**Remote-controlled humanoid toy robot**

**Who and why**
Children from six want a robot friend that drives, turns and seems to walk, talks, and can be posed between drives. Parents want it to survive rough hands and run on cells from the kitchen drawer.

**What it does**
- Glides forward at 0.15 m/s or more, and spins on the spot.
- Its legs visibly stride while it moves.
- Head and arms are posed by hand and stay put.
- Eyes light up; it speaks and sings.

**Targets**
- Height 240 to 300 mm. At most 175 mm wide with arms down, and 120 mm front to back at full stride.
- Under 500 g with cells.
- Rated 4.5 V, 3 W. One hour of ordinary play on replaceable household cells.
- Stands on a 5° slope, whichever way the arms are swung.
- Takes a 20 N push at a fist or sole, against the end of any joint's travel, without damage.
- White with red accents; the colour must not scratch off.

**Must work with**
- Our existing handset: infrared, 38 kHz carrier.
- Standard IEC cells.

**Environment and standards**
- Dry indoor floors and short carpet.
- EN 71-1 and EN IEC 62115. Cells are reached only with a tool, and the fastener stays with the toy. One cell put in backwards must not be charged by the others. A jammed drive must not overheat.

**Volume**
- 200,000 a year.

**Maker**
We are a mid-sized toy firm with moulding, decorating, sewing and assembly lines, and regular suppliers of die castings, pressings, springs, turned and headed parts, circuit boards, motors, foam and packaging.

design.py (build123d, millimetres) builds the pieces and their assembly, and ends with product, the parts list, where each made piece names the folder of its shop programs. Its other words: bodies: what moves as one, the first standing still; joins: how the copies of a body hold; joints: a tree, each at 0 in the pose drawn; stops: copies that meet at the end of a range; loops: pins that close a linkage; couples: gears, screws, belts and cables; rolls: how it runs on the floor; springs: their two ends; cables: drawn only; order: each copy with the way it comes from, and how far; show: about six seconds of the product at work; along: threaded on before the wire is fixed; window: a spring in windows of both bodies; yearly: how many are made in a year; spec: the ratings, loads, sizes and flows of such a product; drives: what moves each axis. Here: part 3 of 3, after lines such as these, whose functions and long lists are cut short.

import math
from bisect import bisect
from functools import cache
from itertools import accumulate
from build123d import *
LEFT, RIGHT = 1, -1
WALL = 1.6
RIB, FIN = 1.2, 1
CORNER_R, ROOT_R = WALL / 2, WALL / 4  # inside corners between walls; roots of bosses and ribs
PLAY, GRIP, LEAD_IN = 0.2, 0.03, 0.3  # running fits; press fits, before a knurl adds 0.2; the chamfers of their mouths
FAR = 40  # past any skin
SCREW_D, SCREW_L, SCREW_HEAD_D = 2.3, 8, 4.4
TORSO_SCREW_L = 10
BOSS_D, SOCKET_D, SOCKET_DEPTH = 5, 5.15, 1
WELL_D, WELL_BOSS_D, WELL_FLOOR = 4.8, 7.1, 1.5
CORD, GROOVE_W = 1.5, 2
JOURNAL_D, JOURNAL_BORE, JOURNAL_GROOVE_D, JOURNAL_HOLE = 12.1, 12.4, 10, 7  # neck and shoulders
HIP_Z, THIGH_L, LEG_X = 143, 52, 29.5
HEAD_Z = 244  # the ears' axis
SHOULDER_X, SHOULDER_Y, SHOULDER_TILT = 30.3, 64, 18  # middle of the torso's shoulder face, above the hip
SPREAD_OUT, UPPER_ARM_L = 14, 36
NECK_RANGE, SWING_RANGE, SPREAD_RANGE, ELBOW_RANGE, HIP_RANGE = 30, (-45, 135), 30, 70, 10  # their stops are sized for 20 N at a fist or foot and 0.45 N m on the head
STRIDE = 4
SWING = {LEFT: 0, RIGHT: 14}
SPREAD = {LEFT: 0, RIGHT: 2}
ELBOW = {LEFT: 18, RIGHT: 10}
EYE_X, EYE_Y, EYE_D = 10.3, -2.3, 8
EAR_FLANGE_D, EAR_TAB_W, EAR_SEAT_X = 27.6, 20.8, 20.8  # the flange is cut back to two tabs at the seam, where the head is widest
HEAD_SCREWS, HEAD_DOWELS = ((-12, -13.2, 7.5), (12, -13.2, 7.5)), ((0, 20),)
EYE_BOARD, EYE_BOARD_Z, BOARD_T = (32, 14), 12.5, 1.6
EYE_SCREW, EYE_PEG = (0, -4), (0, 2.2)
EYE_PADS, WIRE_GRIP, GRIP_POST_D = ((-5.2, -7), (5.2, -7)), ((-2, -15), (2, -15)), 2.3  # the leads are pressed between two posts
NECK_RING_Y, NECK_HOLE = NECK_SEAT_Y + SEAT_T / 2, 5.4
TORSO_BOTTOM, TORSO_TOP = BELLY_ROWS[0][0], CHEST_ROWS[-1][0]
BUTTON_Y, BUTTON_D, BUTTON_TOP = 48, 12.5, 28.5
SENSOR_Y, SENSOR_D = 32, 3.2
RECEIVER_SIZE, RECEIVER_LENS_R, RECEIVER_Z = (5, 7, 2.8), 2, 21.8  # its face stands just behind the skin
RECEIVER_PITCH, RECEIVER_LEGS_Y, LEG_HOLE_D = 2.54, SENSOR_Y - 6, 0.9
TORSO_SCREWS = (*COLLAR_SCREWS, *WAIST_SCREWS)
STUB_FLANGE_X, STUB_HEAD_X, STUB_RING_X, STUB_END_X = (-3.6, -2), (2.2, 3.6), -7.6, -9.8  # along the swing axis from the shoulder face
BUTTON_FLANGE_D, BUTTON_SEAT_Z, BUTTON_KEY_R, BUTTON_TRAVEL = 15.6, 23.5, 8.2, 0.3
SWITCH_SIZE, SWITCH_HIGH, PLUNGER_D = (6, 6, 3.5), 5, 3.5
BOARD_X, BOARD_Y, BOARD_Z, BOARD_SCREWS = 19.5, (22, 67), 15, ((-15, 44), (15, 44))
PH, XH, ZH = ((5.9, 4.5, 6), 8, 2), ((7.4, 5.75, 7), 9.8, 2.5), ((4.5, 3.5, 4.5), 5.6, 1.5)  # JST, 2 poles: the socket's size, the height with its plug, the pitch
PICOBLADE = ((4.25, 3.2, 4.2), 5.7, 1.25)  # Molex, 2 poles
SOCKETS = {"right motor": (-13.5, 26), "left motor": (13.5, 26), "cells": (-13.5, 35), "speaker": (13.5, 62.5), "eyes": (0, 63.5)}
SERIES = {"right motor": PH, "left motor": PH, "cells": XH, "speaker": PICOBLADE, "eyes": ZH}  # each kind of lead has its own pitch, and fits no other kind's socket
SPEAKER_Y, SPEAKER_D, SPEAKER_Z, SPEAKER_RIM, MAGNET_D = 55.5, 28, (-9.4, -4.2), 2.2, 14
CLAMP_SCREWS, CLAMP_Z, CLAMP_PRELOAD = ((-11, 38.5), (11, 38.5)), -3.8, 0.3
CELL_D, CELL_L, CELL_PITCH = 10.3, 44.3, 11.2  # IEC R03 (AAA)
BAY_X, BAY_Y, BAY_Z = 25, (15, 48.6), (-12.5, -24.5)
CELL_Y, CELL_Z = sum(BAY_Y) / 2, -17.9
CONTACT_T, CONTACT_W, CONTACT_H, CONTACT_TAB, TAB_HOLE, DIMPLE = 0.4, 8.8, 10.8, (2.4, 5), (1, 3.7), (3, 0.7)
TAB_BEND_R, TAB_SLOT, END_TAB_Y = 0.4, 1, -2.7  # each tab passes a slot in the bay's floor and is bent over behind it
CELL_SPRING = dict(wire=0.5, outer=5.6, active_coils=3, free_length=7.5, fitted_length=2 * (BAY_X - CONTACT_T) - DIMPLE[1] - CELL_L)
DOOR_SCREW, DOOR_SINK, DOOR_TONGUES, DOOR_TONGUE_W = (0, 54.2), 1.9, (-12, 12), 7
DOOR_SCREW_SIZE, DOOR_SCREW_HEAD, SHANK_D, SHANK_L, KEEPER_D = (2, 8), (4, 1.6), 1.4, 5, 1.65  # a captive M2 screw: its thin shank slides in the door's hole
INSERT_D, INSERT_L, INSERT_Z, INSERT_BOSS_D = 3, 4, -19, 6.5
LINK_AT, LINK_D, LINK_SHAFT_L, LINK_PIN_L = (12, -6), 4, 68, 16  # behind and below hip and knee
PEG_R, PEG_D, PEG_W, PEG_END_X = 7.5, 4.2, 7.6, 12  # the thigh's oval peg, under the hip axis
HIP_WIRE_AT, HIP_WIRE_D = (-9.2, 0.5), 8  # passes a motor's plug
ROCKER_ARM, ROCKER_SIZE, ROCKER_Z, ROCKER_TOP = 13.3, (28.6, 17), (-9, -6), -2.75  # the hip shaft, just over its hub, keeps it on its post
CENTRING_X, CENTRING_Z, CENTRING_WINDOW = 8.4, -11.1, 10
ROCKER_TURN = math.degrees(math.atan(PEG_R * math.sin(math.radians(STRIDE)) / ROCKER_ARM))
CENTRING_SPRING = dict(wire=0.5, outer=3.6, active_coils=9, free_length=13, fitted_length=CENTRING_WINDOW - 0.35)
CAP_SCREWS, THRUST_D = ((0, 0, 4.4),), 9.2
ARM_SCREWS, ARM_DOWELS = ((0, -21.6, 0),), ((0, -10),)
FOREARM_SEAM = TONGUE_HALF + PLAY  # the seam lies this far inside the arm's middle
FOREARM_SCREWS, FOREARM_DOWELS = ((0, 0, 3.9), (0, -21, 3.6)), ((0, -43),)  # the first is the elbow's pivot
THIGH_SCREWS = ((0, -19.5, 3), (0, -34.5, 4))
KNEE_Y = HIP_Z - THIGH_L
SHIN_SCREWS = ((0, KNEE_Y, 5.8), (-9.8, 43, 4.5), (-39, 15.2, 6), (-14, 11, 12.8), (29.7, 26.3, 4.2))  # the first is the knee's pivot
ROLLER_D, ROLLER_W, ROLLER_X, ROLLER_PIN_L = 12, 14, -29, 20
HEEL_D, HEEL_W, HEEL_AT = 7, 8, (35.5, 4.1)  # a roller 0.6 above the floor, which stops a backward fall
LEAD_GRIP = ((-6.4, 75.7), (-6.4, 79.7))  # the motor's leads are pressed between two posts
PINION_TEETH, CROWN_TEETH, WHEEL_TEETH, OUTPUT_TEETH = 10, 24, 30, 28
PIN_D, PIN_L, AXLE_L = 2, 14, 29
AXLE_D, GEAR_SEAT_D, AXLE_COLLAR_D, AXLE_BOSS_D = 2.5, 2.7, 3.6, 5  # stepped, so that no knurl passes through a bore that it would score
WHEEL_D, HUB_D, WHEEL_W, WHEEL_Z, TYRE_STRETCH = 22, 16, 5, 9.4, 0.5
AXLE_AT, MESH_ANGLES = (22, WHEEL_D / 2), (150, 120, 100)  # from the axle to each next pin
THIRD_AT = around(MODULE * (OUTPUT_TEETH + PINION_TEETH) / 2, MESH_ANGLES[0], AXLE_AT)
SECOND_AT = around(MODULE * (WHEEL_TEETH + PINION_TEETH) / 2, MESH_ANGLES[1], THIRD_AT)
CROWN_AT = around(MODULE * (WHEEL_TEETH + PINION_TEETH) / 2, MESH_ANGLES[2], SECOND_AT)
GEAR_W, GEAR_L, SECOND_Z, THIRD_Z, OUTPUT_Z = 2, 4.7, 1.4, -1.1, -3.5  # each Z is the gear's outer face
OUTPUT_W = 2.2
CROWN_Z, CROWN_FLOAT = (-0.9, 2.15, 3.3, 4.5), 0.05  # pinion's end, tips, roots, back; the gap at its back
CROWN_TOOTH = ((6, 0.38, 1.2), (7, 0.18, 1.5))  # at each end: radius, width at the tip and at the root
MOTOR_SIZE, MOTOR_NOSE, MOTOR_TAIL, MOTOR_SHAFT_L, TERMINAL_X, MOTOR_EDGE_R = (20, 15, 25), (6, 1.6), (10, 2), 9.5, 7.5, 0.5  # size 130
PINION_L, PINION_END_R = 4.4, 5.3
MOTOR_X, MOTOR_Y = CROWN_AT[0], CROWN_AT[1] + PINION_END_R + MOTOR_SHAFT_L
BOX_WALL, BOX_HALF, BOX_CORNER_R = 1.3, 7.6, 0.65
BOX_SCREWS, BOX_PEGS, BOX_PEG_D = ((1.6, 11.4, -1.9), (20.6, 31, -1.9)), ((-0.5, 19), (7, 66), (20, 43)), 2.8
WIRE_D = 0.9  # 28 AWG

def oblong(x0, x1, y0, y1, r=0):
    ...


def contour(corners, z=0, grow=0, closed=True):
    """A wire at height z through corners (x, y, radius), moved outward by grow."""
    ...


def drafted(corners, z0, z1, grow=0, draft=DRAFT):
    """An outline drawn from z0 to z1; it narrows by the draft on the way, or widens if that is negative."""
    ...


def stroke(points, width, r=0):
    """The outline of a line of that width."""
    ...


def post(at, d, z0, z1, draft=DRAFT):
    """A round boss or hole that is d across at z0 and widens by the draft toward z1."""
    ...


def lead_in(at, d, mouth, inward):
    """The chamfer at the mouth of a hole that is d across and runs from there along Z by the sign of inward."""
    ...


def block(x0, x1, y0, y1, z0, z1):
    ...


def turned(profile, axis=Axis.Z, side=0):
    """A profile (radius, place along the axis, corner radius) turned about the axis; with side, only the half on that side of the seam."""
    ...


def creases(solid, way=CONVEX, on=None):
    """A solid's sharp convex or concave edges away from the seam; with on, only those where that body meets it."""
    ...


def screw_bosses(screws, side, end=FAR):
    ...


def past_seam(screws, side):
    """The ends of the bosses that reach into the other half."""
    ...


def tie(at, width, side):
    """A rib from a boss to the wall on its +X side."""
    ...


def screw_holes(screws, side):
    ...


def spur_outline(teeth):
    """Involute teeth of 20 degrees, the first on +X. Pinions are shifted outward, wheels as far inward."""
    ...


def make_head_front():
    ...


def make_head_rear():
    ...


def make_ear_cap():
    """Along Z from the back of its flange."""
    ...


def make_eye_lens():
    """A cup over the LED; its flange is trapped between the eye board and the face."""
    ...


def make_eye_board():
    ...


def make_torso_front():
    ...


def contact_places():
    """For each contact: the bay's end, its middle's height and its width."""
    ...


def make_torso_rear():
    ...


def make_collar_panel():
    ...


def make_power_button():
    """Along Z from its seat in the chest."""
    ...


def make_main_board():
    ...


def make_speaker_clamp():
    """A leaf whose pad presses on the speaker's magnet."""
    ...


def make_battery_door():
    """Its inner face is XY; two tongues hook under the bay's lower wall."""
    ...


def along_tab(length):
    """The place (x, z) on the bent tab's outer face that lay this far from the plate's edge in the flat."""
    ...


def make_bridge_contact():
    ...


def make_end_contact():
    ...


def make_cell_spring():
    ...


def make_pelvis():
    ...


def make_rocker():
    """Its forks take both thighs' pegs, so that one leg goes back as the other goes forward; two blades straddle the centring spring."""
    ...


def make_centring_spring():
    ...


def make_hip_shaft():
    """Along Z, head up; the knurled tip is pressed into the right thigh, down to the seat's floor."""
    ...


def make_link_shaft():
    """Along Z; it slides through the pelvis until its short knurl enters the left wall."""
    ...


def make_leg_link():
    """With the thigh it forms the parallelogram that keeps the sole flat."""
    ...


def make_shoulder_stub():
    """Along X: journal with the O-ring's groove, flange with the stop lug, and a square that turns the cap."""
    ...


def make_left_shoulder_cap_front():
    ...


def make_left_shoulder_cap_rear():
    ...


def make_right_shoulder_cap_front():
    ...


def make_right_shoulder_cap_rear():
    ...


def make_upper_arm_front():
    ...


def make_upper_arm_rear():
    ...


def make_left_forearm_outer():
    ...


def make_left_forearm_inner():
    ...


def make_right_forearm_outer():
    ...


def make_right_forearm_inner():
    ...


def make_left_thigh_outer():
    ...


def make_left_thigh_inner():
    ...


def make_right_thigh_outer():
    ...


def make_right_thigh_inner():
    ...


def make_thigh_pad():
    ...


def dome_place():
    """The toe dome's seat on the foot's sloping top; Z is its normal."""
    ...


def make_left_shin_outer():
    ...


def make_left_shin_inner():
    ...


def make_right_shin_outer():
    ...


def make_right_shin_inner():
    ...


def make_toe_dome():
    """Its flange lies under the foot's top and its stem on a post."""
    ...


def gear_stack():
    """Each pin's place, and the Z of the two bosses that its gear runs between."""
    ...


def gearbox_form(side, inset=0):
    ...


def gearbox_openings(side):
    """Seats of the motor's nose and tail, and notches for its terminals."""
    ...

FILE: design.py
def gearbox_half(side):
    outside = side * (BOX_HALF + BOX_WALL)
    rooted = [*(post(at, 2 * PIN_D, (low, high)[side > 0], outside) for at, low, high in gear_stack()), post(AXLE_AT, AXLE_BOSS_D, side * (BOX_HALF - 1), outside)]
    with BuildPart() as hollow:
        add(gearbox_form(side, BOX_WALL))
        add(drafted(oblong(-10, 30, MOTOR_Y - 0.1 - RIB, MOTOR_Y - 0.1), outside, 0, 0.05), mode=Mode.SUBTRACT)
        fillet(creases(hollow.part).filter_by_position(Axis.Z, -BOX_HALF + 1, BOX_HALF - 1), CORNER_R)
        fillet(creases(hollow.part), BOX_CORNER_R)
        add(rooted, mode=Mode.SUBTRACT)
        fillet([edge for boss in rooted for edge in creases(hollow.part, on=boss).filter_by_position(Axis.Z, side * BOX_HALF - 0.1, side * BOX_HALF + 0.1)], ROOT_R)
        add([*screw_bosses(BOX_SCREWS, side), *[tie(BOX_SCREWS[1], 3.6, side)] * (side > 0)], mode=Mode.SUBTRACT)
    with BuildPart() as box:
        add(gearbox_form(side))
        fillet(creases(box.part), BOX_CORNER_R + BOX_WALL)
        add(post(AXLE_AT, AXLE_BOSS_D, side * (WHEEL_Z - PLAY), outside))
        add(hollow.part, mode=Mode.SUBTRACT)
        add(gearbox_openings(side), mode=Mode.SUBTRACT)
        if side > 0:
            add([*past_seam(BOX_SCREWS, side), post(THIRD_AT, 2 * PIN_D, THIRD_Z + PLAY, 0)])
        add([post(at, PIN_D + 0.01, side * (PIN_L / 2 + PLAY), -side * BOX_HALF) for at, _, _ in gear_stack()], mode=Mode.SUBTRACT)
        add(lead_in(AXLE_AT, AXLE_D + 0.15, side * (BOX_HALF - 1), side), mode=Mode.SUBTRACT)
        add([post(AXLE_AT, AXLE_D + 0.15, 0, side * FAR, 0), *(post(at, BOX_PEG_D + 0.15, side * 5, side * FAR, 0) for at in BOX_PEGS), *screw_holes(BOX_SCREWS, side)], mode=Mode.SUBTRACT)
    return box.part


def make_gearbox_case():
    return gearbox_half(1)


def make_gearbox_lid():
    return gearbox_half(-1)


def make_motor_pinion():
    with BuildPart() as gear:
        extrude(spur_outline(PINION_TEETH), PINION_L, (0, 0, 1))
        Hole((PIN_D - GRIP) / 2)
        add(lead_in((0, 0), PIN_D - GRIP, 0, 1), mode=Mode.SUBTRACT)
    return gear.part


def make_crown_gear():
    end, tips, roots, back = CROWN_Z
    with BuildPart() as gear:
        with BuildSketch(Plane.XY.offset(roots)):
            Circle(CROWN_TOOTH[1][0] + 0.3)
        extrude(amount=back - roots)
        extrude(Pos(0, 0, end) * spur_outline(PINION_TEETH), roots - end, (0, 0, 1))
        tooth = Solid.make_loft([Wire.make_polygon([(r, -root / 2, roots), (r, -tip / 2, tips), (r, tip / 2, tips), (r, root / 2, roots)]) for r, tip, root in CROWN_TOOTH], ruled=True)
        with PolarLocations(0, CROWN_TEETH):
            add(tooth)
        Hole((PIN_D + 0.1) / 2)
        add(lead_in((0, 0), PIN_D + 0.1, back, -1), mode=Mode.SUBTRACT)
    return gear.part


def make_compound_gear():
    """The wheel's outer face is XY; its pinion points to -Z."""
    with BuildPart() as gear:
        extrude(spur_outline(WHEEL_TEETH), GEAR_W, (0, 0, -1))
        extrude(spur_outline(PINION_TEETH), GEAR_L, (0, 0, -1))
        Hole((PIN_D + 0.1) / 2)
        add(lead_in((0, 0), PIN_D + 0.1, 0, -1), mode=Mode.SUBTRACT)
    return gear.part


def make_output_gear():
    with BuildPart() as gear:
        extrude(spur_outline(OUTPUT_TEETH), OUTPUT_W, (0, 0, -1))
        Hole((GEAR_SEAT_D - GRIP) / 2)
        add(lead_in((0, 0), GEAR_SEAT_D - 0.2, -OUTPUT_W, 1), mode=Mode.SUBTRACT)
    return gear.part


def axle_profile():
    r, tip, seat, collar, half = AXLE_D / 2, PIN_D / 2, GEAR_SEAT_D / 2, AXLE_COLLAR_D / 2, AXLE_L / 2
    end, back = ((r, WHEEL_Z - PLAY), (tip, WHEEL_Z + 0.1), (tip, half - 0.2), (tip - 0.2, half), (0, half)), 1 + PLAY - BOX_HALF
    middle = ((r, back), (collar, back), (collar, OUTPUT_Z - OUTPUT_W), (seat, OUTPUT_Z - OUTPUT_W), (seat, OUTPUT_Z), (r, OUTPUT_Z + LEAD_IN))
    return [*((x, -z) for x, z in end[::-1]), *middle, *end]


def make_axle():
    """Knurled under the gear, which stops on the collar, and under both wheels."""
    with BuildPart() as axle:
        add(turned(axle_profile()))
    return axle.part


def make_wheel_hub():
    """A cup that opens outward, with a flange that the tyre stops on; the floor of its bore stops on the axle's end."""
    bore, r, floor = (PIN_D - GRIP) / 2, HUB_D / 2, AXLE_L / 2 - WHEEL_Z
    rim = ((r + 1, 0), (r + 1, 0.9), (r, 0.9), (r - 0.04, WHEEL_W - 0.4), (r - 0.3, WHEEL_W), (r - RIB, WHEEL_W), (r - RIB - 0.1, RIB))
    with BuildPart() as hub:
        add(turned(((bore + 0.3, 0), *rim, (2.4, RIB), (2.3, floor + RIB), (0, floor + RIB), (0, floor), (bore, floor), (bore, 0.3))))
    return hub.part


def make_tyre():
    bore, r = (HUB_D - TYRE_STRETCH) / 2, WHEEL_D / 2
    with BuildPart() as tyre:
        add(turned(((bore, 0.9), (r, 0.9, 0.8), (r, WHEEL_W, 0.8), (bore, WHEEL_W))))
    return tyre.part


def make_toe_roller():
    """Slightly crowned, and cored from both ends."""
    r, half, bore = ROLLER_D / 2, ROLLER_W / 2, (PIN_D + PLAY) / 2
    end = ((r - 0.15, half - 0.1, 0.3), (r - 1.4, half - 0.1, 0), (r - 1.5, 0.7, 0), (bore + 1.3, 0.7, 0), (bore + 1.2, half, 0), (bore, half, 0))
    with BuildPart() as roller:
        add(turned(((r, 0, 0), *end, *((x, -z, corner) for x, z, corner in end[::-1]))))
    return roller.part


def make_heel_roller():
    """Slightly crowned."""
    r, half, bore = HEEL_D / 2, HEEL_W / 2, (PIN_D + PLAY) / 2
    with BuildPart() as roller:
        add(turned(((bore, -half), (r - 0.1, -half, 0.3), (r, 0), (r - 0.1, half, 0.3), (bore, half))))
    return roller.part


# Bought parts


def cross_recess(z):
    return [block(-x, x, -y, y, z - 1, z) for x, y in ((1.2, 0.3), (0.3, 1.2))]


def make_screw(length=SCREW_L):
    """Pan-head tapping screw with a cross recess."""
    r, head = SCREW_D / 2, SCREW_HEAD_D / 2
    with BuildPart() as screw:
        add(turned(((0, -length), (0.25, -length), (r, 1.8 - length), (r, 0), (head, 0), (head, 1.1), (1.45, 1.9), (0, 1.9))))
        add(cross_recess(1.9), mode=Mode.SUBTRACT)
    return screw.part


def make_captive_screw():
    """Pan-head machine screw, threaded only at its end."""
    (d, length), (head_d, head_h) = DOOR_SCREW_SIZE, DOOR_SCREW_HEAD
    with BuildPart() as screw:
        add(turned(((0, -length), (d / 2, -length), (d / 2, -SHANK_L), (SHANK_D / 2, -SHANK_L), (SHANK_D / 2, 0), (head_d / 2, 0), (head_d / 2, head_h, 0.7), (0, head_h))))
        add(cross_recess(head_h), mode=Mode.SUBTRACT)
    return screw.part


def make_insert():
    """Knurled brass insert, M2."""
    with BuildPart() as insert:
        Cylinder(INSERT_D / 2, INSERT_L, align=(Align.CENTER, Align.CENTER, Align.MAX))
        Hole(DOOR_SCREW_SIZE[0] / 2)
    return insert.part


def make_pin(d, length):
    """ISO 2338, from Z = 0."""
    with BuildPart() as pin:
        Cylinder(d / 2, length, align=(Align.CENTER, Align.CENTER, Align.MIN))
        chamfer(pin.edges().filter_by(GeomType.CIRCLE), d / 10)
    return pin.part


def make_o_ring(bore):
    with BuildPart() as ring:
        Torus((bore + CORD) / 2, CORD / 2)
    return ring.part


def make_cell():
    r = CELL_D / 2
    with BuildPart() as cell:
        add(turned(((0, 0), (r - 0.4, 0), (r, 0.5), (r, CELL_L - 1.7), (r - 0.4, CELL_L - 1.2), (1.85, CELL_L - 1.2), (1.85, CELL_L), (0, CELL_L))))
    return cell.part


def make_motor():
    """The can, with its front face on XY and two terminals behind."""
    d, flats, length = MOTOR_SIZE
    with BuildPart() as motor:
        with BuildSketch():
            Circle(d / 2)
            Rectangle(d, flats, mode=Mode.INTERSECT)
        extrude(amount=-length)
        fillet(motor.edges().filter_by(Plane.XY), MOTOR_EDGE_R)
        add([post((0, 0), MOTOR_NOSE[0], 0, MOTOR_NOSE[1], 0), post((0, 0), MOTOR_TAIL[0], -length, -length - MOTOR_TAIL[1], 0)])
        add([block(x - 0.2, x + 0.2, -1, 1, -length, -length - 4) for x in (-TERMINAL_X, TERMINAL_X)])
        add(post((0, 0), PIN_D + 0.06, 1 - length, MOTOR_NOSE[1], 0), mode=Mode.SUBTRACT)
        add(post((0, 0), 12.4, -6, -16, 0), mode=Mode.SUBTRACT)
    return motor.part


def make_motor_rotor():
    with BuildPart() as rotor:
        add([post((0, 0), PIN_D, 1.2 - MOTOR_SIZE[2], MOTOR_SHAFT_L, 0), post((0, 0), 12, -6.2, -15.8, 0)])
    return rotor.part


def make_motor_capacitor():
    """A ceramic disc whose legs reach both terminals."""
    with BuildPart() as capacitor:
        Cylinder(2, 1.6)
        Cylinder(0.25, 2 * TERMINAL_X - 0.4, rotation=(0, 90, 0))
    return capacitor.part


def make_speaker():
    """Its rim is XY, and it sounds toward -Z."""
    r, high = SPEAKER_D / 2, SPEAKER_Z[1] - SPEAKER_Z[0]
    with BuildPart() as speaker:
        add(turned(((0, 0.8), (4, 1.4), (r - 1.5, 0.4), (r - 1.5, 0), (r, 0), (r, SPEAKER_RIM), (MAGNET_D / 2, SPEAKER_RIM + 0.8), (MAGNET_D / 2, high), (0, high))))
    return speaker.part


def make_switch():
    with BuildPart() as switch:
        Box(*SWITCH_SIZE, align=(Align.CENTER, Align.CENTER, Align.MIN))
        add([post((0, 0), PLUNGER_D + 0.1, 1, SWITCH_HIGH, 0), post((0, 0), PLUNGER_D + 1.1, 1, 1.8 + BUTTON_TRAVEL, 0)], mode=Mode.SUBTRACT)
    return switch.part


def make_switch_plunger():
    with BuildPart() as plunger:
        add([post((0, 0), PLUNGER_D, 1 + BUTTON_TRAVEL, SWITCH_HIGH, 0), post((0, 0), PLUNGER_D + 1, 1 + BUTTON_TRAVEL, 1.8 + BUTTON_TRAVEL, 0)])
    return plunger.part


def make_receiver():
    """Infrared receiver, from the middle of its lens; its three legs are bent back through the board, where each is one with its solder."""
    (wide, high, thick), foot, board = RECEIVER_SIZE, RECEIVER_LEGS_Y - SENSOR_Y, BOARD_Z - RECEIVER_Z
    with BuildPart() as receiver:
        add(block(-wide / 2, wide / 2, wide / 2 - high, wide / 2, -thick, 0))
        Sphere(RECEIVER_LENS_R)
        with BuildSketch(Plane.YZ):
            add(Face(contour(stroke(((1 - wide, -thick / 2), (foot, -thick / 2), (foot, board)), 0.4))))
        leg = extrude(amount=0.25, both=True, mode=Mode.PRIVATE) + post((0, foot), LEG_HOLE_D - 0.04, board, board - BOARD_T, 0)
        with GridLocations(RECEIVER_PITCH, 0, 3, 1):
            add(leg)
    return receiver.part


def plug_nose(size, grip=0):
    """The part of a plug that enters its socket, with the key."""
    x, y, high = size
    return [block(0.6 - x / 2 - grip, x / 2 - 0.6 + grip, 0.6 - y / 2, y / 2 - 0.6, 1.5, high), block(-0.6, 0.6, 0, y / 2, 1.5, high)]


def make_socket(series):
    with BuildPart() as socket:
        Box(*series[0], align=(Align.CENTER, Align.CENTER, Align.MIN))
        add(plug_nose(series[0]), mode=Mode.SUBTRACT)
    return socket.part


def make_plug(series):
    (x, y, high), mated, _ = series
    with BuildPart() as plug:
        add([*plug_nose(series[0], GRIP / 2), block(-x / 2, x / 2, -y / 2, y / 2, high, mated)])
    return plug.part



HANDS = (LEFT, RIGHT)
FACING, SIDEWAYS, OVER = Plane.XZ.location, Plane.YZ.location, Rot(180, 0, 0)
PELVIS = Pos(0, 0, KNEE_Y + THIGH_L * math.cos(math.radians(STRIDE)))
TORSO = PELVIS * FACING
HEAD = TORSO * Pos(0, HEAD_Z - HIP_Z)
ROCKER = PELVIS * Rot(0, 0, -ROCKER_TURN)
CAP = {h: TORSO * Pos(h * SHOULDER_X, SHOULDER_Y) * Rot(0, 0, h * SHOULDER_TILT) * Rot(-SWING[h], 0, 0) * Pos(h * SPREAD_OUT, 0) for h in HANDS}
STUB = {h: CAP[h] * Rot(0, 90 - 90 * h, 0) * Pos(-SPREAD_OUT, 0) * Rot(h * (180 + SWING_RANGE[0]), 0, 0) for h in HANDS}
UPPER_ARM = {h: CAP[h] * Rot(0, 0, h * SPREAD[h]) for h in HANDS}
FOREARM = {h: UPPER_ARM[h] * Pos(-h * FOREARM_SEAM, -UPPER_ARM_L) * Rot(-ELBOW[h], 0, 0) * Rot(0, 90, 0) for h in HANDS}
THIGH = {h: PELVIS * Pos(h * LEG_X, 0) * SIDEWAYS * Rot(0, 0, -h * STRIDE) for h in HANDS}
LINK = {h: PELVIS * Pos(h * LEG_X, 0) * SIDEWAYS * Pos(*LINK_AT) * Rot(0, 0, -h * STRIDE) for h in HANDS}
SHIN = {h: THIGH[h] * Pos(0, -THIGH_L) * Rot(0, 0, h * STRIDE) * Pos(0, -KNEE_Y) for h in HANDS}
MOTOR = {h: SHIN[h] * Pos(MOTOR_X, MOTOR_Y) * Rot(90, 0, 0) for h in HANDS}
WHEELS = [SHIN[h] * Pos(*AXLE_AT, side * WHEEL_Z) * Rot(90 - 90 * side, 0, 0) for h in HANDS for side in (1, -1)]
CONTACTS = [TORSO * Plane((end * BAY_X, y, CELL_Z), x_dir=(0, 0, -1), z_dir=(-end, 0, 0)).location for end, y, _ in contact_places()]
CELLS = [TORSO * Pos(-way * (BAY_X - CONTACT_T), CELL_Y + k * CELL_PITCH, CELL_Z) * Rot(0, 90 * way, 0) for k, way in ((-1, 1), (0, -1), (1, 1))]  # from each spring's foot
PLUGS = {name: TORSO * Pos(*at, BOARD_Z - BOARD_T) * OVER for name, at in SOCKETS.items()}
PH_PLUGS = [name for name in SOCKETS if SERIES[name] == PH]
CENTRING = PELVIS * Pos(CENTRING_X, -CENTRING_WINDOW / 2, CENTRING_Z) * Rot(-90, 0, 0)  # from the end that lies on the pelvis


def meshing(turn, toward, teeth):
    """The turn of a wheel that lies toward that angle from a pinion with this turn."""
    return toward + 180 + (180 - (turn - toward) * PINION_TEETH) / teeth


CROWN_TURN = 180 / CROWN_TEETH
SECOND_TURN = meshing(CROWN_TURN, MESH_ANGLES[2] + 180, WHEEL_TEETH)
THIRD_TURN = meshing(SECOND_TURN, MESH_ANGLES[1] + 180, WHEEL_TEETH)
OUTPUT_TURN = meshing(THIRD_TURN, MESH_ANGLES[0] + 180, OUTPUT_TEETH)


def screwed(place, screws, hand=LEFT):
    """Where the screws of two half shells sit."""
    return [place * Pos(x, y, hand * (level - SOCKET_DEPTH - WELL_FLOOR)) * Rot(90 + 90 * hand, 0, 0) for x, y, level in screws]

if __name__ == "__main__":
    screw, small_ring, large_ring, gear_pin = make_screw(), make_o_ring(BOSS_D), make_o_ring(JOURNAL_GROOVE_D), make_pin(PIN_D, PIN_L)
    ear, lens, cell, cell_spring, socket, plug = make_ear_cap(), make_eye_lens(), make_cell(), make_cell_spring(), make_socket(PH), make_plug(PH)
    bridge_contact, end_contact, stub, upper_front, upper_rear = make_bridge_contact(), make_end_contact(), make_shoulder_stub(), make_upper_arm_front(), make_upper_arm_rear()
    pad, link, dome, roller, case, lid = make_thigh_pad(), make_leg_link(), make_toe_dome(), make_toe_roller(), make_gearbox_case(), make_gearbox_lid()
    pinion, crown, compound, output, hub, tyre = make_motor_pinion(), make_crown_gear(), make_compound_gear(), make_output_gear(), make_wheel_hub(), make_tyre()
    assembly = Compound(children=[
        TORSO * make_torso_front(),  # Torso front-1
        TORSO * make_torso_rear(),  # Torso rear-1
        *[place * make_screw(TORSO_SCREW_L) for place in screwed(TORSO, TORSO_SCREWS)],  # Torso screw
        TORSO * make_collar_panel(),  # Collar panel-1
        TORSO * Pos(0, BUTTON_Y, BUTTON_SEAT_Z) * make_power_button(),  # Power button-1
        TORSO * Pos(0, 0, BOARD_Z - BOARD_T) * make_main_board(),  # Main board-1
        *[TORSO * Pos(*at, BOARD_Z - BOARD_T) * OVER * screw for at in BOARD_SCREWS],  # Board screw
        TORSO * Pos(0, BUTTON_Y, BOARD_Z) * make_switch(),  # Tactile switch-1
        TORSO * Pos(0, BUTTON_Y, BOARD_Z) * make_switch_plunger(),  # Switch plunger-1
        TORSO * Pos(0, SENSOR_Y, RECEIVER_Z) * make_receiver(),  # Infrared receiver-1
        *[PLUGS[name] * socket for name in PH_PLUGS],  # Socket
        *[PLUGS[name] * plug for name in PH_PLUGS],  # Plug
        PLUGS["cells"] * make_socket(XH),  # Cell socket-1
        PLUGS["cells"] * make_plug(XH),  # Cell plug-1
        PLUGS["speaker"] * make_socket(PICOBLADE),  # Speaker socket-1
        PLUGS["speaker"] * make_plug(PICOBLADE),  # Speaker plug-1
        PLUGS["eyes"] * make_socket(ZH),  # Eye socket-1
        PLUGS["eyes"] * make_plug(ZH),  # Eye plug-1
        TORSO * Pos(0, SPEAKER_Y, SPEAKER_Z[0]) * make_speaker(),  # Speaker-1
        TORSO * Pos(0, 0, CLAMP_Z) * make_speaker_clamp(),  # Speaker clamp-1
        *[TORSO * Pos(*at, CLAMP_Z + WALL) * screw for at in CLAMP_SCREWS],  # Clamp screw
        *[place * bridge_contact for place in CONTACTS[::2]],  # Bridge contact
        *[place * end_contact for place in CONTACTS[1::2]],  # End contact
        *[place * cell_spring for place in CELLS],  # Cell spring
        *[place * Pos(0, 0, CELL_SPRING["fitted_length"]) * cell for place in CELLS],  # Cell
        TORSO * Pos(0, 0, BAY_Z[1]) * make_battery_door(),  # Battery door-1
        TORSO * Pos(*DOOR_SCREW, BAY_Z[1] + DOOR_SINK - WALL) * OVER * make_captive_screw(),  # Door screw-1
        TORSO * Pos(*DOOR_SCREW, INSERT_Z) * OVER * make_insert(),  # Door insert-1
        PELVIS * make_pelvis(),  # Pelvis-1
        ROCKER * make_rocker(),  # Rocker-1
        CENTRING * make_centring_spring(),  # Centring spring-1
        PELVIS * SIDEWAYS * make_hip_shaft(),  # Hip shaft-1
        PELVIS * SIDEWAYS * Pos(*LINK_AT) * make_link_shaft(),  # Link shaft-1
        HEAD * make_head_front(),  # Head front-1
        HEAD * make_head_rear(),  # Head rear-1
        *[place * screw for place in screwed(HEAD, HEAD_SCREWS)],  # Head screw
        *[HEAD * Rot(0, 90 * h, 0) * Pos(0, 0, EAR_SEAT_X - RIB) * ear for h in HANDS],  # Ear cap
        *[HEAD * Pos(h * EYE_X, EYE_Y, EYE_BOARD_Z) * lens for h in HANDS],  # Eye lens
        HEAD * Pos(0, 0, EYE_BOARD_Z - BOARD_T) * make_eye_board(),  # Eye board-1
        HEAD * Pos(*EYE_SCREW, EYE_BOARD_Z - BOARD_T) * OVER * screw,  # Eye board screw-1
        TORSO * Pos(0, NECK_RING_Y) * Rot(90, 0, 0) * large_ring,  # Neck ring-1
        *[STUB[h] * stub for h in HANDS],  # Shoulder stub
        *[STUB[h] * Pos(STUB_RING_X, 0) * SIDEWAYS * large_ring for h in HANDS],  # Shoulder ring
        CAP[LEFT] * make_left_shoulder_cap_front(),  # Left shoulder cap front-1
        CAP[LEFT] * make_left_shoulder_cap_rear(),  # Left shoulder cap rear-1
        CAP[RIGHT] * make_right_shoulder_cap_front(),  # Right shoulder cap front-1
        CAP[RIGHT] * make_right_shoulder_cap_rear(),  # Right shoulder cap rear-1
        *[place * screw for h in HANDS for place in screwed(CAP[h], CAP_SCREWS)],  # Cap screw
        *[CAP[h] * Pos(0, 0, CAP_SCREWS[0][2] + GROOVE_W / 2) * small_ring for h in HANDS],  # Spread ring
        *[UPPER_ARM[h] * upper_front for h in HANDS],  # Upper arm front
        *[UPPER_ARM[h] * upper_rear for h in HANDS],  # Upper arm rear
        *[place * screw for h in HANDS for place in screwed(UPPER_ARM[h], ARM_SCREWS)],  # Upper arm screw
        FOREARM[LEFT] * make_left_forearm_outer(),  # Left forearm outer-1
        FOREARM[LEFT] * make_left_forearm_inner(),  # Left forearm inner-1
        FOREARM[RIGHT] * make_right_forearm_outer(),  # Right forearm outer-1
        FOREARM[RIGHT] * make_right_forearm_inner(),  # Right forearm inner-1
        *[place * screw for h in HANDS for place in screwed(FOREARM[h], FOREARM_SCREWS, h)],  # Forearm screw
        *[FOREARM[h] * Pos(0, 0, h * (FOREARM_SCREWS[0][2] + GROOVE_W / 2)) * small_ring for h in HANDS],  # Elbow ring
        THIGH[LEFT] * make_left_thigh_outer(),  # Left thigh outer-1
        THIGH[LEFT] * make_left_thigh_inner(),  # Left thigh inner-1
        THIGH[RIGHT] * make_right_thigh_outer(),  # Right thigh outer-1
        THIGH[RIGHT] * make_right_thigh_inner(),  # Right thigh inner-1
        *[place * screw for h in HANDS for place in screwed(THIGH[h], THIGH_SCREWS, h)],  # Thigh screw
        *[THIGH[h] * Rot(0, 90 - 90 * h, 0) * pad for h in HANDS],  # Thigh pad
        *[LINK[h] * link for h in HANDS],  # Leg link
        SHIN[LEFT] * make_left_shin_outer(),  # Left shin outer-1
        SHIN[LEFT] * make_left_shin_inner(),  # Left shin inner-1
        SHIN[RIGHT] * make_right_shin_outer(),  # Right shin outer-1
        SHIN[RIGHT] * make_right_shin_inner(),  # Right shin inner-1
        *[place * screw for h in HANDS for place in screwed(SHIN[h], SHIN_SCREWS, h)],  # Shin screw
        *[LINK[h] * Pos(0, -THIGH_L, -LINK_PIN_L / 2) * make_pin(LINK_D, LINK_PIN_L) for h in HANDS],  # Link pin
        *[SHIN[h] * dome_place() * dome for h in HANDS],  # Toe dome
        *[SHIN[h] * Pos(ROLLER_X, ROLLER_D / 2) * roller for h in HANDS],  # Toe roller
        *[SHIN[h] * Pos(ROLLER_X, ROLLER_D / 2, -ROLLER_PIN_L / 2) * make_pin(PIN_D, ROLLER_PIN_L) for h in HANDS],  # Roller pin
        *[SHIN[h] * Pos(*HEEL_AT) * make_heel_roller() for h in HANDS],  # Heel roller
        *[SHIN[h] * Pos(*HEEL_AT, -PIN_L / 2) * gear_pin for h in HANDS],  # Heel pin
        *[SHIN[h] * case for h in HANDS],  # Gearbox case
        *[SHIN[h] * lid for h in HANDS],  # Gearbox lid
        *[place * screw for h in HANDS for place in screwed(SHIN[h], BOX_SCREWS)],  # Gearbox screw
        *[SHIN[h] * Pos(*at, -PIN_L / 2) * gear_pin for h in HANDS for at, _, _ in gear_stack()],  # Gear pin
        *[MOTOR[h] * make_motor() for h in HANDS],  # Motor
        *[MOTOR[h] * make_motor_rotor() for h in HANDS],  # Motor rotor
        *[MOTOR[h] * Pos(0, 0, -MOTOR_SIZE[2] - MOTOR_TAIL[1] - 1) * make_motor_capacitor() for h in HANDS],  # Motor capacitor
        *[MOTOR[h] * Pos(0, 0, MOTOR_SHAFT_L - PINION_L) * Rot(0, 0, 90) * pinion for h in HANDS],  # Motor pinion
        *[SHIN[h] * Pos(*CROWN_AT) * Rot(0, 0, CROWN_TURN) * crown for h in HANDS],  # Crown gear
        *[SHIN[h] * Pos(*at, z) * Rot(0, 0, turn) * compound for h in HANDS for at, z, turn in ((SECOND_AT, SECOND_Z, SECOND_TURN), (THIRD_AT, THIRD_Z, THIRD_TURN))],  # Compound gear
        *[SHIN[h] * Pos(*AXLE_AT, OUTPUT_Z) * Rot(0, 0, OUTPUT_TURN) * output for h in HANDS],  # Output gear
        *[SHIN[h] * Pos(*AXLE_AT) * make_axle() for h in HANDS],  # Axle
        *[place * hub for place in WHEELS],  # Wheel hub
        *[place * tyre for place in WHEELS],  # Tyre
    ])


def point(place, *xyz):
    return [round(v, 3) for v in (place * Pos(*xyz)).position]


def way(place, *xyz):
    return [round(v, 5) for v in (place * Pos(*xyz)).position - place.position]


def copies(piece, count, hand=LEFT):
    """The names of a piece's copies on one side."""
    return [f"{piece}-{k + 1 + count * (hand == RIGHT)}" for k in range(count)]


def put(names, place=PELVIS, toward=(0, 0, 1), travel=30):
    return {"put": names if isinstance(names, list) else [names], "from": way(place, *toward), "travel": travel}


def group(name, first, *steps):
    return {"group": name, "steps": [{"put": first if isinstance(first, list) else [first]}, *steps]}


def hinge(name, on, moves, place, at=(0, 0, 0), axis=(0, 0, 1), **more):
    return {"name": name, "type": "hinge", "on": on, "moves": moves, "at": point(place, *at), "axis": way(place, *axis), **more}


def wire(colour, *stations):
    """A lead through (body, place, point, direction)."""
    return {"d": WIRE_D, "finish": f"{colour} plastic", "through": [[body, point(place, *at), way(place, *Vector(*toward).normalized())] for body, place, at, toward in stations]}


def into_plug(name, pole):
    _, mated, pitch = SERIES[name]
    return "torso", PLUGS[name], (pole * pitch / 2, 0, mated), (0, 0, -1)


def from_tab(place):
    x, z = along_tab(TAB_HOLE[1])
    return "torso", place, (x - WIRE_D / 2, END_TAB_Y, z), (-1, 0, 0)


def stowed(*stations):
    """A service loop in the torso, through (point, direction)."""
    return [("torso", TORSO, *station) for station in stations]


UP, DOWN, AHEAD, BEHIND, LEFTWARD, RIGHTWARD = (0, 1, 0), (0, -1, 0), (0, 0, 1), (0, 0, -1), (1, 0, 0), (-1, 0, 0)
WHITE, RED, BLACK = "#f2eff1 plastic", "#d9191f plastic", "black plastic"
ACETAL, RATIO = "acetal (POM)", CROWN_TEETH * WHEEL_TEETH**2 * OUTPUT_TEETH / PINION_TEETH**4
made = {
    ("ABS", WHITE): ["Head front", "Head rear", "Torso front", "Torso rear", "Speaker clamp", "Battery door", "Pelvis", "Upper arm front", "Upper arm rear", *(f"{side} {link} {half}" for link in ("forearm", "thigh", "shin") for side in ("Left", "Right") for half in ("outer", "inner"))],
    ("ABS", RED): ["Ear cap", "Collar panel", "Thigh pad", "Toe dome", *(f"{side} shoulder cap {half}" for side in ("Left", "Right") for half in ("front", "rear"))],
    ("ABS", BLACK): ["Gearbox case", "Gearbox lid", "Wheel hub"],
    ("ABS", "chrome"): ["Power button"],
    ("PC", "#2b1d16 plastic"): ["Eye lens"],
    (ACETAL, "white plastic"): ["Shoulder stub", "Rocker", "Motor pinion", "Crown gear", "Compound gear", "Output gear"],
    (ACETAL, BLACK): ["Leg link", "Toe roller", "Heel roller"],
    ("TPE", "black rubber"): ["Tyre"],
    ("steel DC01", "nickel"): ["Bridge contact", "End contact"],
    ("spring steel", "nickel"): ["Cell spring"],
    ("stainless steel 304", "stainless steel"): ["Centring spring"],
    ("cold-heading steel C10C", "nickel"): ["Axle"],
    ("bolt steel 23MnB4", "nickel"): ["Hip shaft", "Link shaft"],
    ("FR4", "green"): ["Main board", "Eye board"],
}
MOTOR_NAME, SWITCH_NAME = "brushed DC motor, size 130, 4.5 V, 9000 rpm, 0.35 A, knurled shaft", "tactile switch 6 x 6 x 5, SMD, 1.6 N"
bought = {
    **{f"{use} screw": {"bought": f"TAPPING {SCREW_D}x{SCREW_L}"} for use in ("Board", "Clamp", "Head", "Eye board", "Cap", "Upper arm", "Forearm", "Thigh", "Shin", "Gearbox")},
    **{f"{use} ring": {"bought": f"ORING {bore}x{CORD}"} for use, bore in (("Neck", JOURNAL_GROOVE_D), ("Shoulder", JOURNAL_GROOVE_D), ("Spread", BOSS_D), ("Elbow", BOSS_D))},
    **{name: {"bought": f"ISO2338 {d}x{length}"} for name, d, length in (("Link pin", LINK_D, LINK_PIN_L), ("Roller pin", PIN_D, ROLLER_PIN_L), ("Heel pin", PIN_D, PIN_L), ("Gear pin", PIN_D, PIN_L))},
    "Torso screw": {"bought": f"TAPPING {SCREW_D}x{TORSO_SCREW_L}"},
    "Door screw": {"bought": "captive machine screw M2 x 8, pan head", "material": "steel", "finish": "zinc steel", "grams": 0.3, "threads": [{"male": True, "d": DOOR_SCREW_SIZE[0], "pitch": 0.4, "from": [0, 0, -SHANK_L], "to": [0, 0, -DOOR_SCREW_SIZE[1]]}]},
    "Door insert": {"bought": f"INSERT M{DOOR_SCREW_SIZE[0]}x{INSERT_L}"},
    "Cell": {"bought": "CELL AAA", "grams": 11.5},
    "Motor": {"bought": MOTOR_NAME, "material": "steel", "finish": "zinc steel", "grams": 12},
    "Motor rotor": {"bought": MOTOR_NAME, "material": "steel", "finish": "steel", "grams": 5},
    "Motor capacitor": {"bought": "ceramic capacitor 100 nF 50 V", "material": "ceramic", "finish": "#c8862a plastic", "grams": 0.2},
    "Speaker": {"bought": "speaker 28 mm, 8 ohm, 0.5 W", "material": "steel", "finish": BLACK, "grams": 6},
    "Tactile switch": {"bought": SWITCH_NAME, "material": "PA6", "finish": BLACK, "grams": 0.2},
    "Switch plunger": {"bought": SWITCH_NAME, "material": "PA6", "finish": BLACK, "grams": 0.05},
    "Infrared receiver": {"bought": "infrared receiver TSOP38238, 38 kHz, 3.3 V", "material": "PC", "finish": BLACK, "grams": 0.3},
    "Socket": {"bought": "socket JST B2B-PH-K, 2 poles, 2 A", "material": "PA6", "finish": "white plastic", "grams": 0.2},
    "Plug": {"bought": "keyed plug JST PHR-2, 2 poles, 2 A", "material": "PA6", "finish": "white plastic", "grams": 0.2},
    "Cell socket": {"bought": "socket JST B2B-XH-A, 2 poles, 3 A", "material": "PA6", "finish": "white plastic", "grams": 0.3},
    "Cell plug": {"bought": "keyed plug JST XHP-2, 2 poles, 3 A", "material": "PA6", "finish": "white plastic", "grams": 0.3},
    "Speaker socket": {"bought": "socket Molex PicoBlade 53047-0210, 2 poles, 1 A", "material": "PA6", "finish": "white plastic", "grams": 0.1},
    "Speaker plug": {"bought": "keyed plug Molex PicoBlade 51021-0200, 2 poles, 1 A", "material": "PA6", "finish": "white plastic", "grams": 0.1},
    "Eye socket": {"bought": "socket JST B2B-ZR, 2 poles, 1 A", "material": "PA6", "finish": "white plastic", "grams": 0.1},
    "Eye plug": {"bought": "keyed plug JST ZHR-2, 2 poles, 1 A", "material": "PA6", "finish": "white plastic", "grams": 0.1},
}

bodies = {
    "torso": ["Torso front-1"],
    "head": ["Head front-1", "Head rear-1", *copies("Head screw", 2), *copies("Ear cap", 2), *copies("Eye lens", 2), "Eye board-1", "Eye board screw-1", "Neck ring-1"],
    "button": ["Power button-1", "Switch plunger-1"],
    "rocker": ["Rocker-1"],
}
sockets, plugs = ([*copies(piece, len(PH_PLUGS)), *(f"{use} {piece.lower()}-1" for use in ("Cell", "Speaker", "Eye"))] for piece in ("Socket", "Plug"))
joins = [
    ["Collar panel-1", "Torso front-1", "glue"], ["Link shaft-1", "Pelvis-1", "press"], ["Hip shaft-1", "Right thigh outer-1", "press"], ["Door insert-1", "Torso rear-1", "press"],
    *([name, "Torso rear-1", "stake"] for name in (*copies("Bridge contact", 2), *copies("End contact", 2))),
    ["Cell spring-1", "Bridge contact-2", "solder"], ["Cell spring-2", "Bridge contact-1", "solder"], ["Cell spring-3", "End contact-2", "solder"],
    *([name, "Main board-1", "solder"] for name in ("Tactile switch-1", "Infrared receiver-1", *sockets)),
    *([*pair, "press"] for pair in zip(plugs, sockets)),
]
joints = [
    hinge("neck", "torso", "head", HEAD, (0, TORSO_TOP + HIP_Z - HEAD_Z, 0), UP, range=[-NECK_RANGE, NECK_RANGE], holds_by=["Neck ring-1", "Torso front-1"]),
    {"name": "button", "type": "slide", "on": "torso", "moves": "button", "at": point(TORSO, 0, BUTTON_Y, BUTTON_SEAT_Z), "axis": [0, 1, 0], "range": [0, BUTTON_TRAVEL], "holds_by": ["Switch plunger-1", "Tactile switch-1"]},
    hinge("rocker", "torso", "rocker", PELVIS, (0, 0, -PEG_R)),
]
stops = [
    *({"joint": "neck", "at": at, "between": ["Head front-1", "Torso front-1"]} for at in (-NECK_RANGE, NECK_RANGE)),
    *({"joint": "button", "at": at, "between": ["Switch plunger-1", "Tactile switch-1"]} for at in (0, BUTTON_TRAVEL)),
]
couples = [
    {"follows": "rocker", "drive": "left hip", "ratio": -PEG_R / ROCKER_ARM, "between": ["Rocker-1", "Left thigh inner-1"]},
    {"follows": "right hip", "drive": "rocker", "ratio": ROCKER_ARM / PEG_R, "between": ["Right thigh inner-1", "Rocker-1"]},
]
loops, drives, wheels, limbs_built = [], [], [], []

# Rails: three AAA cells give 4.5 V to H-bridges, amplifier and eyes, through a resettable fuse that holds 1.1 A and a MOSFET that blocks reversed cells:
# about 0.45 A in play, which they give for an hour; 0.9 A with both motors at rated torque, for half a second; 1.8 A at most; 0.02 mA asleep.
# A step-up converter (5 V from 0.9 V and more) and a regulator give 3.3 V (30 mA) to controller, sound memory, bridge logic and infrared receiver, however the motors pull the cells down.
# Left and right motor (0.35 A rated, 0.8 A stalled): a DRV8837 each (1.8 A, 0 to 11 V), by a pair through pelvis, thigh and knee to plugs 2 and 1.
# The controller reads a 150 milliohm shunt under each bridge and stops a motor that takes over 0.4 A for half a second, and both when together they take over 0.47 A for as long; its watchdog lets both bridges sleep if it hangs.
# Cells: a pair from the end contacts to the cell plug. Speaker: the PAM8302 amplifier, by a pair to the speaker plug. Both pairs have a service loop, so that the back opens by 70 mm.
# Eye LEDs: a MOSFET on a controller output, by a pair through the neck to the eye plug.
# The button and the receiver sit on the main board; the button cuts both bridges through a diode, and has the controller go to sleep. There is no brake, encoder or fan.
over_bay = (((22, 28, -6.5), UP), ((21.5, 43, -6), UP), ((21, 48, -2), AHEAD), ((20.5, 43, 1.5), DOWN), ((20, 34, 1.5), DOWN), ((15, 29.5, 1), RIGHTWARD), ((7, 29.5, 1), RIGHTWARD), ((3, 34, 1.5), UP), ((-1.5, 41, 1.5), RIGHTWARD), ((-6, 35.5, 0.5), DOWN), ((-9.5, 31, -1.5), RIGHTWARD))
under_clamp = (((-21.5, 35, -6), DOWN), ((-15, 25, -7), LEFTWARD), ((12, 24.5, -7), LEFTWARD), ((16.5, 28.5, -6.5), UP), ((12, 32.5, -6), RIGHTWARD), ((-9, 31.5, -5.5), RIGHTWARD))
cables = [wire("red", from_tab(CONTACTS[1]), *stowed(*over_bay), into_plug("cells", 1)), wire("black", from_tab(CONTACTS[3]), *stowed(*under_clamp), into_plug("cells", -1))]
for pole, colour in ((1, "red"), (-1, "black")):
    out = pole * 0.6
    loop = (((11 + out, 48.5, 0.5), DOWN), ((6, 44.5 - out, 1), RIGHTWARD), ((-18, 44 - out, 1), RIGHTWARD), ((-22.5 - out, 48, 1), UP), ((-18, 52 + out, 1), LEFTWARD), ((6, 57 + out, 0.5), LEFTWARD))
    cables.append(wire(colour, *stowed(((10.5 + pole, SPEAKER_Y - 4, SPEAKER_Z[0] + SPEAKER_RIM + 0.5), AHEAD), *loop), into_plug("speaker", -pole)))
    cables.append(wire(colour, ("head", HEAD, (*EYE_PADS[pole > 0], EYE_BOARD_Z - BOARD_T), BEHIND), ("head", HEAD, (pole * 2.6, -9, 4), (-pole / 2, -1, -1)), ("head", HEAD, (pole * WIRE_D / 2, WIRE_GRIP[0][1], 1.2), DOWN), ("head", HEAD, (pole * 0.8, -25, 0), DOWN), ("torso", TORSO, (pole, 68, -0.5), DOWN), into_plug("eyes", pole)))

for h, side, n in ((LEFT, "left", 1), (RIGHT, "right", 2)):
    cap_front, cap_rear, forearm_outer, forearm_inner, thigh_outer, thigh_inner, shin_outer, shin_inner = (f"{side.title()} {name}-1" for name in ("shoulder cap front", "shoulder cap rear", "forearm outer", "forearm inner", "thigh outer", "thigh inner", "shin outer", "shin inner"))
    (second, third), hubs, tyres, inward = copies("Compound gear", 2, h), copies("Wheel hub", 2, h), copies("Tyre", 2, h), (0, 0, -h)
    bodies |= {
        f"{side} shoulder": [cap_front, cap_rear, f"Shoulder stub-{n}", f"Shoulder ring-{n}", f"Cap screw-{n}", f"Spread ring-{n}"],
        f"{side} upper arm": [f"Upper arm front-{n}", f"Upper arm rear-{n}", f"Upper arm screw-{n}"],
        f"{side} forearm": [forearm_outer, forearm_inner, *copies("Forearm screw", 2, h), f"Elbow ring-{n}"],
        f"{side} thigh": [thigh_outer, thigh_inner, *copies("Thigh screw", 2, h), f"Thigh pad-{n}", *["Hip shaft-1"] * (h == RIGHT)],
        f"{side} link": [f"Leg link-{n}"],
        f"{side} shin": [shin_outer, shin_inner, *copies("Shin screw", len(SHIN_SCREWS), h), *copies("Gearbox screw", 2, h), *copies("Gear pin", 3, h), *(f"{name}-{n}" for name in ("Link pin", "Toe dome", "Roller pin", "Heel pin", "Gearbox case", "Gearbox lid", "Motor", "Motor capacitor"))],
        f"{side} roller": [f"Toe roller-{n}"],
        f"{side} heel roller": [f"Heel roller-{n}"],
        f"{side} axle": [f"Axle-{n}", f"Output gear-{n}", *hubs, *tyres],
        f"{side} third gear": [third],
        f"{side} second gear": [second],
        f"{side} crown gear": [f"Crown gear-{n}"],
        f"{side} rotor": [f"Motor rotor-{n}", f"Motor pinion-{n}"],
    }
    joins += [[f"Thigh pad-{n}", thigh_outer, "glue"], [f"Motor capacitor-{n}", f"Motor-{n}", "solder"], [f"Motor pinion-{n}", f"Motor rotor-{n}", "press"]]
    joins += [*([name, f"Axle-{n}", "press"] for name in (f"Output gear-{n}", *hubs)), *([*pair, "press"] for pair in zip(tyres, hubs))]
    swing, spread, elbow, hip = [at - SWING[h] for at in SWING_RANGE], [-SPREAD[h], SPREAD_RANGE - SPREAD[h]], [-ELBOW[h], ELBOW_RANGE - ELBOW[h]], [-HIP_RANGE - h * STRIDE, HIP_RANGE - h * STRIDE]
    joints += [
        hinge(f"{side} swing", "torso", f"{side} shoulder", CAP[h], (-h * SPREAD_OUT, 0, 0), (-1, 0, 0), range=swing, holds_by=[f"Shoulder ring-{n}", "Torso front-1"]),
        hinge(f"{side} spread", f"{side} shoulder", f"{side} upper arm", CAP[h], axis=(0, 0, h), range=spread, holds_by=[f"Spread ring-{n}", f"Upper arm front-{n}"]),
        hinge(f"{side} elbow", f"{side} upper arm", f"{side} forearm", FOREARM[h], (0, 0, h * FOREARM_SEAM), BEHIND, range=elbow, holds_by=[f"Elbow ring-{n}", f"Upper arm front-{n}"]),
        hinge(f"{side} hip", "torso", f"{side} thigh", THIGH[h], axis=BEHIND, range=hip, holds_by=["Centring spring-1", "Rocker-1"]),  # the spring only centres; a stride is kept by the gear drag in the feet
        hinge(f"{side} knee", f"{side} thigh", f"{side} shin", SHIN[h], (0, KNEE_Y, 0), range=hip),  # the link turns it back by as much as the hip goes forward
        hinge(f"{side} link", "torso", f"{side} link", LINK[h], axis=BEHIND, range=hip),
        hinge(f"{side} roller", f"{side} shin", f"{side} roller", SHIN[h], (ROLLER_X, ROLLER_D / 2, 0)),
        hinge(f"{side} heel roller", f"{side} shin", f"{side} heel roller", SHIN[h], (*HEEL_AT, 0)),
        hinge(f"{side} wheels", f"{side} shin", f"{side} axle", SHIN[h], (*AXLE_AT, 0)),
        *(hinge(f"{side} {name}", f"{side} shin", f"{side} {name}", SHIN[h], (*at, 0)) for name, at in (("third gear", THIRD_AT), ("second gear", SECOND_AT), ("crown gear", CROWN_AT))),
        hinge(f"{side} rotor", f"{side} shin", f"{side} rotor", MOTOR[h], axis=BEHIND),
    ]
    for joint, ends, pair in (("swing", swing, [f"Shoulder stub-{n}", "Torso rear-1"]), ("spread", spread, [f"Upper arm front-{n}", cap_front]), ("elbow", elbow, [forearm_outer, f"Upper arm front-{n}"]), ("hip", hip, [thigh_inner, "Pelvis-1"])):
        stops += [{"joint": f"{side} {joint}", "at": at, "between": pair} for at in ends]
    loops.append({"between": [f"{side} link", f"{side} shin"], "at": point(LINK[h], 0, -THIGH_L, 0), "axis": [1, 0, 0]})
    couples += [
        {"follows": f"{side} third gear", "drive": f"{side} wheels", "ratio": -OUTPUT_TEETH / PINION_TEETH, "between": [third, f"Output gear-{n}"]},
        {"follows": f"{side} second gear", "drive": f"{side} third gear", "ratio": -WHEEL_TEETH / PINION_TEETH, "between": [second, third]},
        {"follows": f"{side} crown gear", "drive": f"{side} second gear", "ratio": -WHEEL_TEETH / PINION_TEETH, "between": [f"Crown gear-{n}", second]},
        {"follows": f"{side} rotor", "drive": f"{side} crown gear", "ratio": -CROWN_TEETH / PINION_TEETH, "between": [f"Motor pinion-{n}", f"Crown gear-{n}"]},
    ]
    drives.append({"joint": f"{side} wheels", "by": [f"Motor-{n}", f"Motor rotor-{n}"], "rated": 0.025, "peak": 0.07, "speed": round(9000 * 6 / RATIO), "brake": False})  # with greased gears and seats that pass 65%
    wheels += [[f"{side} wheels", *tyres], [f"{side} roller", f"Toe roller-{n}"]]
    terminal_y = MOTOR_Y + MOTOR_SIZE[2] + 3.6
    from_motor = {
        1: [(f"{side} shin", SHIN[h], (MOTOR_X - TERMINAL_X - 0.2, terminal_y, 0), (-1, 0, h * 0.2))],
        -1: [(f"{side} shin", SHIN[h], (MOTOR_X + TERMINAL_X, terminal_y, h), (0, 0, h)), (f"{side} shin", SHIN[h], (MOTOR_X + 3, terminal_y, h * 5), (-1, 0, 0))],
    }
    for pole, colour in ((1, "red"), (-1, "black")):
        x, y = HIP_WIRE_AT[0] - pole * 0.6, HIP_WIRE_AT[1]
        grip = (f"{side} shin", SHIN[h], (LEAD_GRIP[0][0], (LEAD_GRIP[0][1] + LEAD_GRIP[1][1] - pole * WIRE_D) / 2, h * 1.5), (-1, 0, 0))
        loop = (f"{side} shin", SHIN[h], (LEAD_GRIP[1][0] - 3.7 - pole * WIRE_D / 2, LEAD_GRIP[1][1] + 1.7, h), UP)
        thigh = [((-9.8 - pole * 0.5, -THIGH_L - 3, 0), UP), ((-9.5 - pole * 0.6, -40, 0), UP), ((x - 2.5, -22, h * 3), UP), ((x, y - 6, 0), UP), ((x, y, -h * 7), inward)]
        pelvis = [((h * 15.5, x, y), (-h, 0, 0)), ((h * 8, x + 2.5, 7), (-h * 0.5, 0.5, 1)), ((h * 5.5 + pole * 0.6, 2 - pole * 0.6, 19), (0, 0, 1))]
        cables.append(wire(colour, *from_motor[pole], grip, loop, *((f"{side} thigh", THIGH[h], *s) for s in thigh), *(("torso", PELVIS, *s) for s in pelvis), into_plug(f"{side} motor", pole)))
    limbs_built += [
        group(f"{side} motor", [f"Motor-{n}", f"Motor rotor-{n}"], put(f"Motor pinion-{n}", MOTOR[h]), put(f"Motor capacitor-{n}", MOTOR[h], BEHIND)),
        group(f"{side} axle", f"Axle-{n}", put(f"Output gear-{n}", SHIN[h], AHEAD)),
        *(group(hub.lower(), hub, put(tyre, place)) for hub, tyre, place in zip(hubs, tyres, WHEELS[2 * n - 2 :])),
        group(
            f"{side} gearbox", f"Gearbox case-{n}",
            *(put(names, SHIN[h], BEHIND) for names in (copies("Gear pin", 3, h), f"Crown gear-{n}", second, third, f"@{side} axle", f"@{side} motor", f"Gearbox lid-{n}", copies("Gearbox screw", 2, h))),
            *(put(f"@{hub.lower()}", place) for hub, place in zip(hubs, WHEELS[2 * n - 2 :])),
        ),
        group(f"{side} thigh", thigh_outer, *(put(names, THIGH[h], inward) for names in (f"Leg link-{n}", thigh_inner, copies("Thigh screw", 2, h)))),
        group(f"{side} leg", shin_outer, *(put(names, SHIN[h], inward, 45) for names in ([f"Link pin-{n}", f"Roller pin-{n}", f"Heel pin-{n}"], f"Toe roller-{n}", f"Heel roller-{n}", f"Toe dome-{n}", f"@{side} gearbox", f"@{side} thigh", shin_inner, copies("Shin screw", len(SHIN_SCREWS), h)))),
        group(f"{side} upper arm", f"Upper arm front-{n}", put(f"Upper arm rear-{n}", UPPER_ARM[h], BEHIND), put(f"Upper arm screw-{n}", UPPER_ARM[h], BEHIND)),
        group(f"{side} elbow", forearm_outer, *(put(names, FOREARM[h], inward) for names in (f"Elbow ring-{n}", f"@{side} upper arm", forearm_inner, copies("Forearm screw", 2, h)))),
        group(f"{side} stub", f"Shoulder stub-{n}", put(f"Shoulder ring-{n}", STUB[h], (-1, 0, 0))),
        group(f"{side} arm", cap_front, *(put(names, CAP[h], BEHIND, 60) for names in (f"Spread ring-{n}", f"@{side} elbow", f"@{side} stub", cap_rear, f"Cap screw-{n}"))),
    ]

door_lift = WALL + 0.2
order = [  # the leads, with their plugs on, are laid in as each limb is closed; the back's leads reach the board while it lies open; only the plugs are listed
    *limbs_built,
    group(
        "hips", "Pelvis-1",
        *(put(name, travel=35) for name in ("Centring spring-1", "Rocker-1")),
        put("Link shaft-1", toward=(1, 0, 0), travel=60), put("@left leg", toward=(1, 0, 0)), put("@right leg", toward=(-1, 0, 0)), put("Hip shaft-1", toward=(1, 0, 0), travel=90),
        put("Thigh pad-1", toward=(1, 0, 0)), put("Thigh pad-2", toward=(-1, 0, 0)),
    ),
    group("head", "Head front-1", *(put(names, HEAD, BEHIND, 35) for names in (copies("Eye lens", 2), "Eye board-1", "Eye board screw-1", copies("Ear cap", 2), "Head rear-1", copies("Head screw", 2))), put("Neck ring-1", HEAD, DOWN)),
    group("board", "Main board-1", put(["Tactile switch-1", "Switch plunger-1"], TORSO), put("Infrared receiver-1", TORSO), put(sockets, TORSO, BEHIND)),
    *(group(name.lower(), name, put(spring, place)) for name, spring, place in zip(("Bridge contact-2", "Bridge contact-1", "End contact-2"), copies("Cell spring", 3), CELLS)),
    group("back", "Torso rear-1", *(put(names, TORSO) for names in ("Speaker-1", "Speaker clamp-1", copies("Clamp screw", 2))), *(put(name, TORSO, BEHIND) for name in ("Door insert-1", "End contact-1", "@end contact-2", "@bridge contact-1", "@bridge contact-2"))),
    {"put": ["Torso front-1"]},
    put("Collar panel-1", TORSO),
    *(put(names, TORSO, BEHIND, 70) for names in ("Power button-1", "@board", copies("Board screw", 2), "@hips", "@left arm", "@right arm", "@head", plugs, "@back", copies("Torso screw", 4), copies("Cell", 3))),
    {"put": ["Battery door-1"], "path": [[0, 0, door_lift], [0, 20, 0]]},
    put("Door screw-1", TORSO, BEHIND),  # it is wound through the door once, and then stays in it by its shank
]

pieces = {name: {"folder": name.lower().replace(" ", "_"), "material": material, "finish": finish} for (material, finish), names in made.items() for name in names}
pieces["Speaker clamp"]["flexible"] = True
pieces["Bridge contact"]["set"] = pieces["End contact"]["set"] = True

product = {
    "name": "Remote-controlled humanoid toy robot",
    "yearly": 200000,
    "pieces": pieces | bought,
    "bodies": bodies,
    "joins": joins,
    "joints": joints,
    "stops": stops,
    "loops": loops,
    "couples": couples,
    "drives": drives,
    "rolls": {"along": [0, -1, 0], "wheels": wheels},
    "springs": [{"copy": "Centring spring-1", "from": ["torso", point(CENTRING, 0, 0, 0)], "to": ["rocker", point(CENTRING, 0, 0, CENTRING_SPRING["fitted_length"])], "window": True}],
    "cables": cables,
    "order": order,
    "show": [
        {"move": {"button": BUTTON_TRAVEL}, "seconds": 0.2},
        {"move": {"button": 0}, "light": True, "seconds": 0.3},
        {"move": {"roll": 40, "left hip": -HIP_RANGE - STRIDE, "left swing": 35, "right swing": -40, "left elbow": 30}, "seconds": 0.8},
        {"move": {"roll": 80, "left hip": HIP_RANGE - STRIDE, "left swing": -25, "right swing": 25, "left elbow": 0, "right elbow": 35}, "seconds": 0.8},
        {"move": {"roll": 120, "left hip": -HIP_RANGE - STRIDE, "left swing": 35, "right swing": -40, "neck": -25}, "seconds": 0.8},
        {"move": {"roll": 160, "left hip": -STRIDE, "left swing": 125, "right swing": 110, "left spread": 28, "right spread": 26, "left elbow": 45, "right elbow": 55, "neck": 25}, "seconds": 1.4},
        {"move": {"roll": 0, "left hip": 0, "left swing": 0, "right swing": 0, "left spread": 0, "right spread": 0, "left elbow": 0, "right elbow": 0, "neck": 0}, "seconds": 1.7},
    ],
    "spec": {"size": [155, 96, 270], "grams": 420, "volts": 4.5, "watts": 3, "run_hours": 1, "use": "toy"},
}
